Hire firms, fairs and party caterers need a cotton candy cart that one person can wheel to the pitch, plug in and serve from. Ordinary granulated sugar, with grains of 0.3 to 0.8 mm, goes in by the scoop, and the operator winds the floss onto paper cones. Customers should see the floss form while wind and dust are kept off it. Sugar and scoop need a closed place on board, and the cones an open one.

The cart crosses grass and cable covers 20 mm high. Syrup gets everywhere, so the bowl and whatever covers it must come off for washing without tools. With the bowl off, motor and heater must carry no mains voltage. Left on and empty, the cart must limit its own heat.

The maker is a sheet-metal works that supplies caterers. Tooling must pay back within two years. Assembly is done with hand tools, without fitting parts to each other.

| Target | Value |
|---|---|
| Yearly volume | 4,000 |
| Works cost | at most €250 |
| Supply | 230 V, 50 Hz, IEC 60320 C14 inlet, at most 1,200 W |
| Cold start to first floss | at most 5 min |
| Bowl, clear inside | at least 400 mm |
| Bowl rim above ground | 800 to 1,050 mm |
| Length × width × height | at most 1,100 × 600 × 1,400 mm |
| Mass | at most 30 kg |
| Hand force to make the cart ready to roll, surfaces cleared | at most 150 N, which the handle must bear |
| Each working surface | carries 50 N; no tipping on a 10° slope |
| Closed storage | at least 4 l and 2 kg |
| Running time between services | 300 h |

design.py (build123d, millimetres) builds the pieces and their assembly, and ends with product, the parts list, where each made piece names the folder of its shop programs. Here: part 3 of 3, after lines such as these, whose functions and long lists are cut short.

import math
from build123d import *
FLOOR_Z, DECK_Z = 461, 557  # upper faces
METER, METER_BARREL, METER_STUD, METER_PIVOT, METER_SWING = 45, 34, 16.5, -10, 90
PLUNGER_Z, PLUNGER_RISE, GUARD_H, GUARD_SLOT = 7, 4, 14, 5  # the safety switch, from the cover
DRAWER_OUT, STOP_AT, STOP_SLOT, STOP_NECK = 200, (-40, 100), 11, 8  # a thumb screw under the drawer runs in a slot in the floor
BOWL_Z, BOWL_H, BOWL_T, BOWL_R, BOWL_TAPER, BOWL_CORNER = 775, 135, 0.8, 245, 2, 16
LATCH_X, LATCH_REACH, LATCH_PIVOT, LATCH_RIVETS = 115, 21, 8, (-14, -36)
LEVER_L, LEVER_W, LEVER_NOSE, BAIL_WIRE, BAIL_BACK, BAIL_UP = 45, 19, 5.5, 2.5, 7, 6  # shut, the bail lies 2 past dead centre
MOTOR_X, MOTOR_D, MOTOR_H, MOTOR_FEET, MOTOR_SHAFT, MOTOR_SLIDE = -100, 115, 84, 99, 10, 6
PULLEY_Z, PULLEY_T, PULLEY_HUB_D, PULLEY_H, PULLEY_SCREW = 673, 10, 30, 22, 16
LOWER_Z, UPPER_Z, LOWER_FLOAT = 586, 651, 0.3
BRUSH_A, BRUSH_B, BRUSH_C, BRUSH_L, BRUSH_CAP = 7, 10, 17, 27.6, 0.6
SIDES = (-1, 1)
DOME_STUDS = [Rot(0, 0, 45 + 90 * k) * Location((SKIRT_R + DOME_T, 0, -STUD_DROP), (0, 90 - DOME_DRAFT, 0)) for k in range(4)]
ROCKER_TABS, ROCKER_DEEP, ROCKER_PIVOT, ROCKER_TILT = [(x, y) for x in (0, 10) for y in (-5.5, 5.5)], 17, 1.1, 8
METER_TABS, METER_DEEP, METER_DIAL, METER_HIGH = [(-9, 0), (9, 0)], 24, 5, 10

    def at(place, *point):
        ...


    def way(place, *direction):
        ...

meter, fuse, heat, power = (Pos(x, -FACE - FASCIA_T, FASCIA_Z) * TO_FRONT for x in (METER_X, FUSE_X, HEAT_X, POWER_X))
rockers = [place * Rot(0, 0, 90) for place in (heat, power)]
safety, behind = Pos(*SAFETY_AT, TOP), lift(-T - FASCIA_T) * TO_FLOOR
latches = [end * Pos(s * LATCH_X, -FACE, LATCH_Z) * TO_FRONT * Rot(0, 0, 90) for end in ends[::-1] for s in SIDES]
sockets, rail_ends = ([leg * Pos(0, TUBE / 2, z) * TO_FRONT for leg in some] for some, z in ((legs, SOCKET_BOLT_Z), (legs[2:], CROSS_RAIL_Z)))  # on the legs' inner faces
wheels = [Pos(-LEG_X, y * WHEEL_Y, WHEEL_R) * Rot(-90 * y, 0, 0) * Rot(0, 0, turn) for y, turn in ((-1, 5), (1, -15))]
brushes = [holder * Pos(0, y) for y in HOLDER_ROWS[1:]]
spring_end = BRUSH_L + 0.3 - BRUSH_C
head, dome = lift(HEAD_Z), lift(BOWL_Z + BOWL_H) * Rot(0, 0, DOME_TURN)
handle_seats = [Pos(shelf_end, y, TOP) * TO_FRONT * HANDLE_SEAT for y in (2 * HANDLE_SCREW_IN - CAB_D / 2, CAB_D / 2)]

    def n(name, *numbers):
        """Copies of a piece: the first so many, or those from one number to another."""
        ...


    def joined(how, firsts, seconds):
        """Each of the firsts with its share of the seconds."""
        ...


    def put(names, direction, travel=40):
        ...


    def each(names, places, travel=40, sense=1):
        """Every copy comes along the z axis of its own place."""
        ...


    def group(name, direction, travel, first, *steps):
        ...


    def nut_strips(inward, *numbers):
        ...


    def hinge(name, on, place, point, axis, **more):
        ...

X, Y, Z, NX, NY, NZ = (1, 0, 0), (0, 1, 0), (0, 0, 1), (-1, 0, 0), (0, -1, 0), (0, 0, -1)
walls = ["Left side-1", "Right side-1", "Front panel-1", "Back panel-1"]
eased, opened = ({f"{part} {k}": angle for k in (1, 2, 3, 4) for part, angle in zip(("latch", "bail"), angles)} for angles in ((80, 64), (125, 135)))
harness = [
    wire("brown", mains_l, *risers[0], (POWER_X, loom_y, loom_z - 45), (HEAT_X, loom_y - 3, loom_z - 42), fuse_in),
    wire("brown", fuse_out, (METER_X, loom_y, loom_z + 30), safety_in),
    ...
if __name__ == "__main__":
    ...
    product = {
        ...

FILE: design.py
        "bodies": {
            "frame": [],
            "motor": ["Motor shaft-1", "Motor pulley-1", "Set screw, thread lock-3"],
            "spindle": ["Spindle-1", "Lower bearing inner-1", "Upper bearing inner-1", "Lower circlip-1", "Upper circlip-1", "Spindle pulley-1", "Ring carrier-1", *n("Slip ring", 3),
                        *n("Set screw, thread lock", 2), "Carrier screw, thread lock-1", "Head base-1", "Heating plate-1", "Head lid-1", "Thermostat-1", "Cutout-1", "Lead tie-1", "Bond terminal-1", "Balance washer-1",
                        *n("Heater screw, thread lock", 4), *n("Limiter screw, thread lock", 4), *n("Bond screw, thread lock", 2), *n("Lid washer", 4), *n("Lid screw", 4)],
            "drawer": ["Drawer box-1", "Drawer front-1", "Pull-1", "Pull strap-1", *n("Pull screw", 2), *n("Pull nut", 2), "Drawer nut-1", "Drawer screw, thread lock-1"],
            "bowl": ["Bowl-1", *n("Bowl hook", 4), *n("Bowl locator", 2), "Dome-1", *n("Dome stud", 4)],
            **{name: [f"Wheel-{k}", f"Tyre-{k}", f"Hub cap-{k}"] for k, name in enumerate(("front wheel", "rear wheel"), 1)},
            **{f"latch {k}": [f"Latch lever-{k}"] for k in (1, 2, 3, 4)},
            **{f"bail {k}": [f"Latch bail-{k}"] for k in (1, 2, 3, 4)},
            **{f"brush {k}": [f"Brush carbon-{k}"] for k in (1, 2, 3)},
            "heat": ["Rocker-1"], "power": ["Release rocker-1"], "needle": ["Voltmeter needle-1"], "plunger": ["Safety plunger-1"],
        },

        "joins": [
            # Laps of sheet are spot welded; sockets, rails and rail nuts are MAG welded.
            *joined("weld", ["Floor-1"], [*n("Leg socket", 4), *n("Drawer guide", 2), *walls]),
            *joined("weld", ["Deck-1"], [*n("Drawer guide", 2), *walls]),
            *[[side, panel, "weld"] for side in walls[:2] for panel in walls[2:]],
            *joined("weld", walls[:2], n("Nut strip", 4)),
            *joined("weld", 2 * n("Long rail", 2), [*n("Short leg", 2), *n("Long leg", 2)]),
            *joined("weld", ["Cross rail-1"], n("Rail nut", 2)),
            *joined("weld", ["Bowl-1"], [*n("Bowl hook", 4), *n("Bowl locator", 2)]),
            *joined("weld", ["Drawer box-1"], ["Drawer front-1", "Drawer nut-1"]),
            # Nuts and studs in sheet are self-clinching.
            *joined("press", n("Nut strip", 4), n("Shelf nut", 8)),
            *joined("press", walls[2:], n("Cover nut", 2)),
            *joined("press", ["Top cover-1"], [*n("Cover nut", 3, 8), *n("Pilot pin", 2), "Earth stud-3"]),
            *joined("press", ["Deck-1"], ["Earth stud-1", "Capacitor stud-1"]),
            *joined("press", ["Drive plate-1"], [*n("Motor nut", 4), "Earth stud-2"]),
            *joined("press", [*n("Short leg", 2), *n("Long leg", 2)], n("Foot plug", 4)),
            *joined("press", ["Spindle-1"], ["Lower bearing inner-1", "Upper bearing inner-1"]),
            ["Lead tie-1", "Head base-1", "tie"],
            *joined("press", n("Wheel", 2), n("Tyre", 2)),  # stretched over the rim until the foot drops into its channel
            *joined("snap", n("Wheel", 2), n("Hub cap", 2)),
            *joined("snap", ["Front panel-1"], ["Rocker switch-1", "Release switch-1"]),
            *joined("snap", ["Bowl-1"], n("Dome stud", 4)),
            ["Right side-1", "Mains inlet-1", "snap"],
            ["Front panel-1", "Fascia-1", "glue"],
            *joined("glue", walls[2:], n("Warning label", 2)),
            ["Voltmeter-1", "Voltmeter glass-1", "glue"],
        ],
        "joints": [
            hinge("motor", "frame", Location(), (MOTOR_X, 0, PULLEY_Z), Z),
            hinge("spindle", "frame", Location(), (0, 0, UPPER_Z), Z),
            *[hinge(name, "frame", Location(), at(place, 0, 0, 0), Y) for name, place in zip(("front wheel", "rear wheel"), wheels)],
            *[hinge(name, "frame", place, (0, 0, ROCKER_PIVOT), Y, range=[0, 2 * ROCKER_TILT], holds_by=[f"{kind}ocker-1", f"{switch} switch-1"]) for name, place, kind, switch in zip(("heat", "power"), rockers, ("R", "Release r"), ("Rocker", "Release"))],
            hinge("needle", "frame", meter, (0, METER_PIVOT, METER_DIAL), NZ, range=[0, METER_SWING], holds_by="load"),  # the mains voltage moves it against its hairspring
            *[hinge(f"latch {k}", "frame", place, (0, 0, LATCH_PIVOT), Y, range=[0, 130], after={f"bail {k}": 135}, holds_by=[f"Latch bail-{k}", f"Bowl hook-{k}"]) for k, place in enumerate(latches, 1)],
            *[hinge(f"bail {k}", f"latch {k}", place, (-BAIL_BACK, 0, BAIL_UP), NY, slack=True) for k, place in enumerate(latches, 1)],
            {"name": "drawer", "type": "slide", "on": "frame", "moves": "drawer", "at": [0, 0, FLOOR_Z], "axis": NY, "range": [0, DRAWER_OUT]},
            {"name": "bowl", "type": "slide", "on": "frame", "moves": "bowl", "at": [0, 0, BOWL_Z], "axis": Z, "range": [0, 90], "loose": True, "after": opened},
            {"name": "plunger", "type": "slide", "on": "frame", "moves": "plunger", "at": at(safety, 0, 0, 0), "axis": Z, "range": [-2, PLUNGER_RISE]},
            *[{"name": f"brush {k}", "type": "slide", "on": "frame", "moves": f"brush {k}", "at": at(place, 0, 0, BRUSH_L), "axis": NX, "range": [-5, 6]} for k, place in enumerate(brushes, 1)],
        ],
        "stops": [{"joint": "drawer", "at": 0, "between": ["Drawer front-1", "Left side-1"]}, {"joint": "drawer", "at": DRAWER_OUT, "between": ["Drawer screw, thread lock-1", "Floor-1"]}, {"joint": "bowl", "at": 0, "between": ["Bowl hook-1", "Top cover-1"]},
                  *[{"joint": f"latch {k}", "at": 0, "between": [f"Latch lever-{k}", f"Latch base-{k}"]} for k in (1, 2, 3, 4)]],
        "couples": [{"follows": "spindle", "drive": "motor", "between": ["Spindle pulley-1", "Motor pulley-1"], "belt": "Belt-1"}],
        "followers": [{"joint": "plunger", "between": ["Safety plunger-1", "Bowl locator-1"], "toward": 1}, *[{"joint": f"brush {k}", "between": [f"Brush carbon-{k}", f"Slip ring-{k}"], "toward": 1} for k in (1, 2, 3)]],
        "springs": [{"copy": f"Brush spring-{k}", "from": ["frame", at(place, 0, 0, BRUSH_CAP)], "to": [f"brush {k}", at(place, 0, 0, spring_end)]} for k, place in enumerate(brushes, 1)],
        "cables": harness,
        "rolls": {"along": NX, "wheels": [["front wheel", "Tyre-1"], ["rear wheel", "Tyre-2"]]},  # the handle is pressed down first, which lifts the feet
        "order": [
            {"put": ["Floor-1"]}, put(n("Leg socket", 4), NZ), put(n("Drawer guide", 2), Z),

            *group("deck", Z, 40, ["Deck-1"], put(["Earth stud-1", "Capacitor stud-1"], NZ)),
            *group("front", NY, 40, ["Front panel-1"], put(["Cover nut-1"], NZ)), *group("back", Y, 40, ["Back panel-1"], put(["Cover nut-2"], NZ)),
            *group("left side", NX, 40, ["Left side-1"], *nut_strips(X, 1, 2)),
            *group("right side", X, 40, ["Right side-1"], *nut_strips(NX, 3, 4)),  # the cabinet is powder coated after this step
            *[step for k, place in enumerate(latches, 1) for step in (put([f"Latch {part}-{k}" for part in ("base", "lever", "bail")], way(place, *Z)), put(n("Latch rivet", 2 * k - 1, 2 * k), way(place, *NZ), 10))],
            put(["Warning label-1"], NY), put(["Warning label-2"], Y), put(["Fascia-1"], NY), put(["Voltmeter-1", "Voltmeter glass-1", "Voltmeter needle-1"], NY), put(n("Voltmeter nut", 2), Y), put(["Fuse holder-1"], NY, 50), put(["Panel nut-1"], Y, 50),
            put(["Rocker switch-1", "Rocker-1"], NY), put(["Release switch-1", "Release rocker-1"], NY, 50),
            put(["Mains inlet-1"], X), put(["Grommet-1"], Z), put(["Capacitor-1"], Z), put(["Capacitor nut-1"], Z),
            *[put([terminal], Z) for terminal in n("Earth terminal", 4)], put(["Earth nut-1"], Z),
            *[put([f"Mount {part}-{k}" for part in ("foot", "rubber", "stud")], Z) for k in (1, 2, 3, 4)], put(n("Mount screw, thread lock", 4), NZ, 120),
            *group("drive", Z, 200, ["Drive plate-1"], put([*n("Motor nut", 4), "Earth stud-2"], NZ), put(["Earth terminal-5"], Z), put(["Earth nut-2"], Z),
                   put(["Bearing housing-1"], Z), put(n("Housing screw, thread lock", 3), NZ),
                   *group("spindle", Z, 100, ["Spindle-1"], put(["Lower bearing inner-1", "Lower bearing outer-1"], NZ), put(["Lower circlip-1"], NZ),
                          put(["Upper bearing inner-1", "Upper bearing outer-1"], Z, 160), put(["Upper circlip-1"], Z, 160)),
                   put(["Housing circlip-1"], Z, 160), put(["Spindle pulley-1"], Z, 140), put(["Set screw, thread lock-1"], X, 15),
                   put(["Motor-1", "Motor shaft-1"], NX), put(n("Motor washer", 4), Z), put(n("Motor screw, thread lock", 4), Z),
                   put(["Motor pulley-1"], Z), put(["Set screw, thread lock-3"], X, 15), {"put": ["Belt-1"], "in_place": "wound"},  # endless: stretched by 6% over both pulleys
                   # Head and slip rings are bought as one unit: the supplier does the steps within the head, wires it and balances it on a mandrel to G6.3 (15 g mm), by spot drilling the base's rim. They go on together.
                   put(["Ring carrier-1", *n("Slip ring", 3)], Z, 120), put(["Carrier screw, thread lock-1"], X, 15),
                   *group("head", Z, 60, ["Head base-1"], put(["Heating plate-1"], NZ), put(n("Heater screw, thread lock", 4), NZ), put(["Thermostat-1", "Cutout-1"], NZ), put(n("Limiter screw, thread lock", 4), NZ),
                          put(["Bond terminal-1", "Balance washer-1"], NZ), put(n("Bond screw, thread lock", 2), NZ), {"put": ["Lead tie-1"], "in_place": "tied"},
                          put(["Head lid-1"], Z), put(n("Lid washer", 4), Z), put(n("Lid screw", 4), Z)), put(["Set screw, thread lock-2"], X, 12),
                   put(["Brush holder-1"], Y, 80), put(n("Holder screw", 2), X),
                   *[put([f"Brush {part}-{k}" for part in ("carbon", "spring", "cap")], X) for k in (1, 2, 3)], put(n("Brush contact", 3), X), put(n("Contact screw", 6), X)),
            put(n("Mount nut", 4), Z),
            *group("cover", Z, 130, ["Top cover-1"], put([*n("Cover nut", 3, 8), *n("Pilot pin", 2)], NZ),
                   put(["Earth stud-3"], Z), put(["Earth terminal-6"], NZ), put(["Earth nut-3"], NZ), put(["Safety switch-1", "Safety plunger-1"], Z, 50), put(["Panel nut-2"], NZ, 50)),
            put(n("Cover screw, thread lock", 2), Z), put(["Shield gasket-1"], Z, 90),
            *[{"put": [f"Shield-{k}"], "path": [[68 * s, 0, 0], [0, 0, 90]]} for k, s in enumerate(SIDES, 1)], put(n("Shield screw, thread lock", 6), Z),
            *[step for k in (1, 2) for step in group(f"leg frame {k}", NZ, 60, [f"Long leg-{k}"], put([f"Long rail-{k}"], NX), put([f"Short leg-{k}"], NX), put([f"Foot plug-{k}", f"Foot plug-{k + 2}"], NZ))],
            *each(n("Socket spacer", 4), sockets), *each(n("Socket bolt", 4), sockets, 50), *each(n("Socket nut", 4), sockets, 20, -1),
            *group("cross rail", X, 40, ["Cross rail-1"], put(["Rail nut-1"], NY), put(["Rail nut-2"], Y)),
            *each(n("Rail spacer", 2), rail_ends), *each(n("Rail bolt, thread lock", 2), rail_ends),
            put(["Axle-1"], NY, 400), *each(n("Inner washer", 2), wheels, 70),
            *[step for k, place in enumerate(wheels, 1) for step in group(f"wheel {k}", way(place, *Z), 70, [f"Wheel-{k}"], put([f"Tyre-{k}"], way(place, *Z)))],
            *each(n("Outer washer", 2), wheels), *each(n("Axle nut", 2), wheels), *each(n("Hub cap", 2), wheels),
            *group("left shelf", NX, 40, ["Left shelf-1"], put(["Front bracket-1"], NX), put(["Handle tube-1"], Y), put(["Rear bracket-1"], Y), put(n("Bracket screw, thread lock", 4), X),
                   *each(n("Handle screw, thread lock", 2), handle_seats, 10)),
            put(["Right shelf-1"], X), put(n("Clamp strip", 2), NX), put(n("Clamp strip", 3, 4), X), put(n("Shelf screw, thread lock", 4), NX), put(n("Shelf screw, thread lock", 5, 8), X),
            *group("drawer", NY, 290, ["Drawer box-1"], put(["Drawer nut-1"], Z), put(["Drawer front-1"], NY), put(["Pull-1"], NY), put(["Pull strap-1"], Y), put(n("Pull screw", 2), NY), put(n("Pull nut", 2), Y)),
            put(["Drawer screw, thread lock-1"], NZ),
            {"group": "bowl", "steps": [{"put": ["Bowl-1"]}, put([*n("Bowl hook", 4), *n("Bowl locator", 2)], NZ)]},
            {**put(["@bowl"], Z, 90), "aside": {f"Latch bail-{k}": way(place, 0, 0, 14) for k, place in enumerate(latches, 1)}},  # levers and bails stand open for this
            *group("dome", Z, 40, ["Dome-1"], *each(n("Dome stud", 4), [dome * place for place in DOME_STUDS], 10)),
        ],
        "show": [
            {"move": {"roll": 200}, "seconds": 0.7}, {"move": {"drawer": 150}, "seconds": 0.6}, {"move": {"drawer": 0}, "seconds": 0.5},
            {"move": {"power": 16, "needle": 69}, "seconds": 0.4}, {"move": {"motor": 360}, "seconds": 0.6, "steady": True}, {"move": {"heat": 16, "motor": 540}, "seconds": 0.3, "steady": True},
            {"move": {"motor": 1440}, "seconds": 1.5, "steady": True}, {"move": {"heat": 0, "power": 0, "needle": 0}, "seconds": 0.4},
            {"move": eased, "seconds": 0.3}, {"move": opened, "seconds": 0.3}, {"move": {"bowl": 90}, "seconds": 0.8},
        ],
        "carries": [{"on": ["Left shelf-1"], "newtons": 50}, {"on": ["Right shelf-1"], "newtons": 50}, {"on": ["Drawer box-1"], "newtons": 20}],
        "spec": {"volts": 230, "watts": 1030, "rpm": 3020, "hot": {"Heating plate-1": 220}, "size": [957, 531, 1240], "grams": 24500, "loads": [{"on": "Handle tube-1", "newtons": 150, "way": NZ}]},
    }
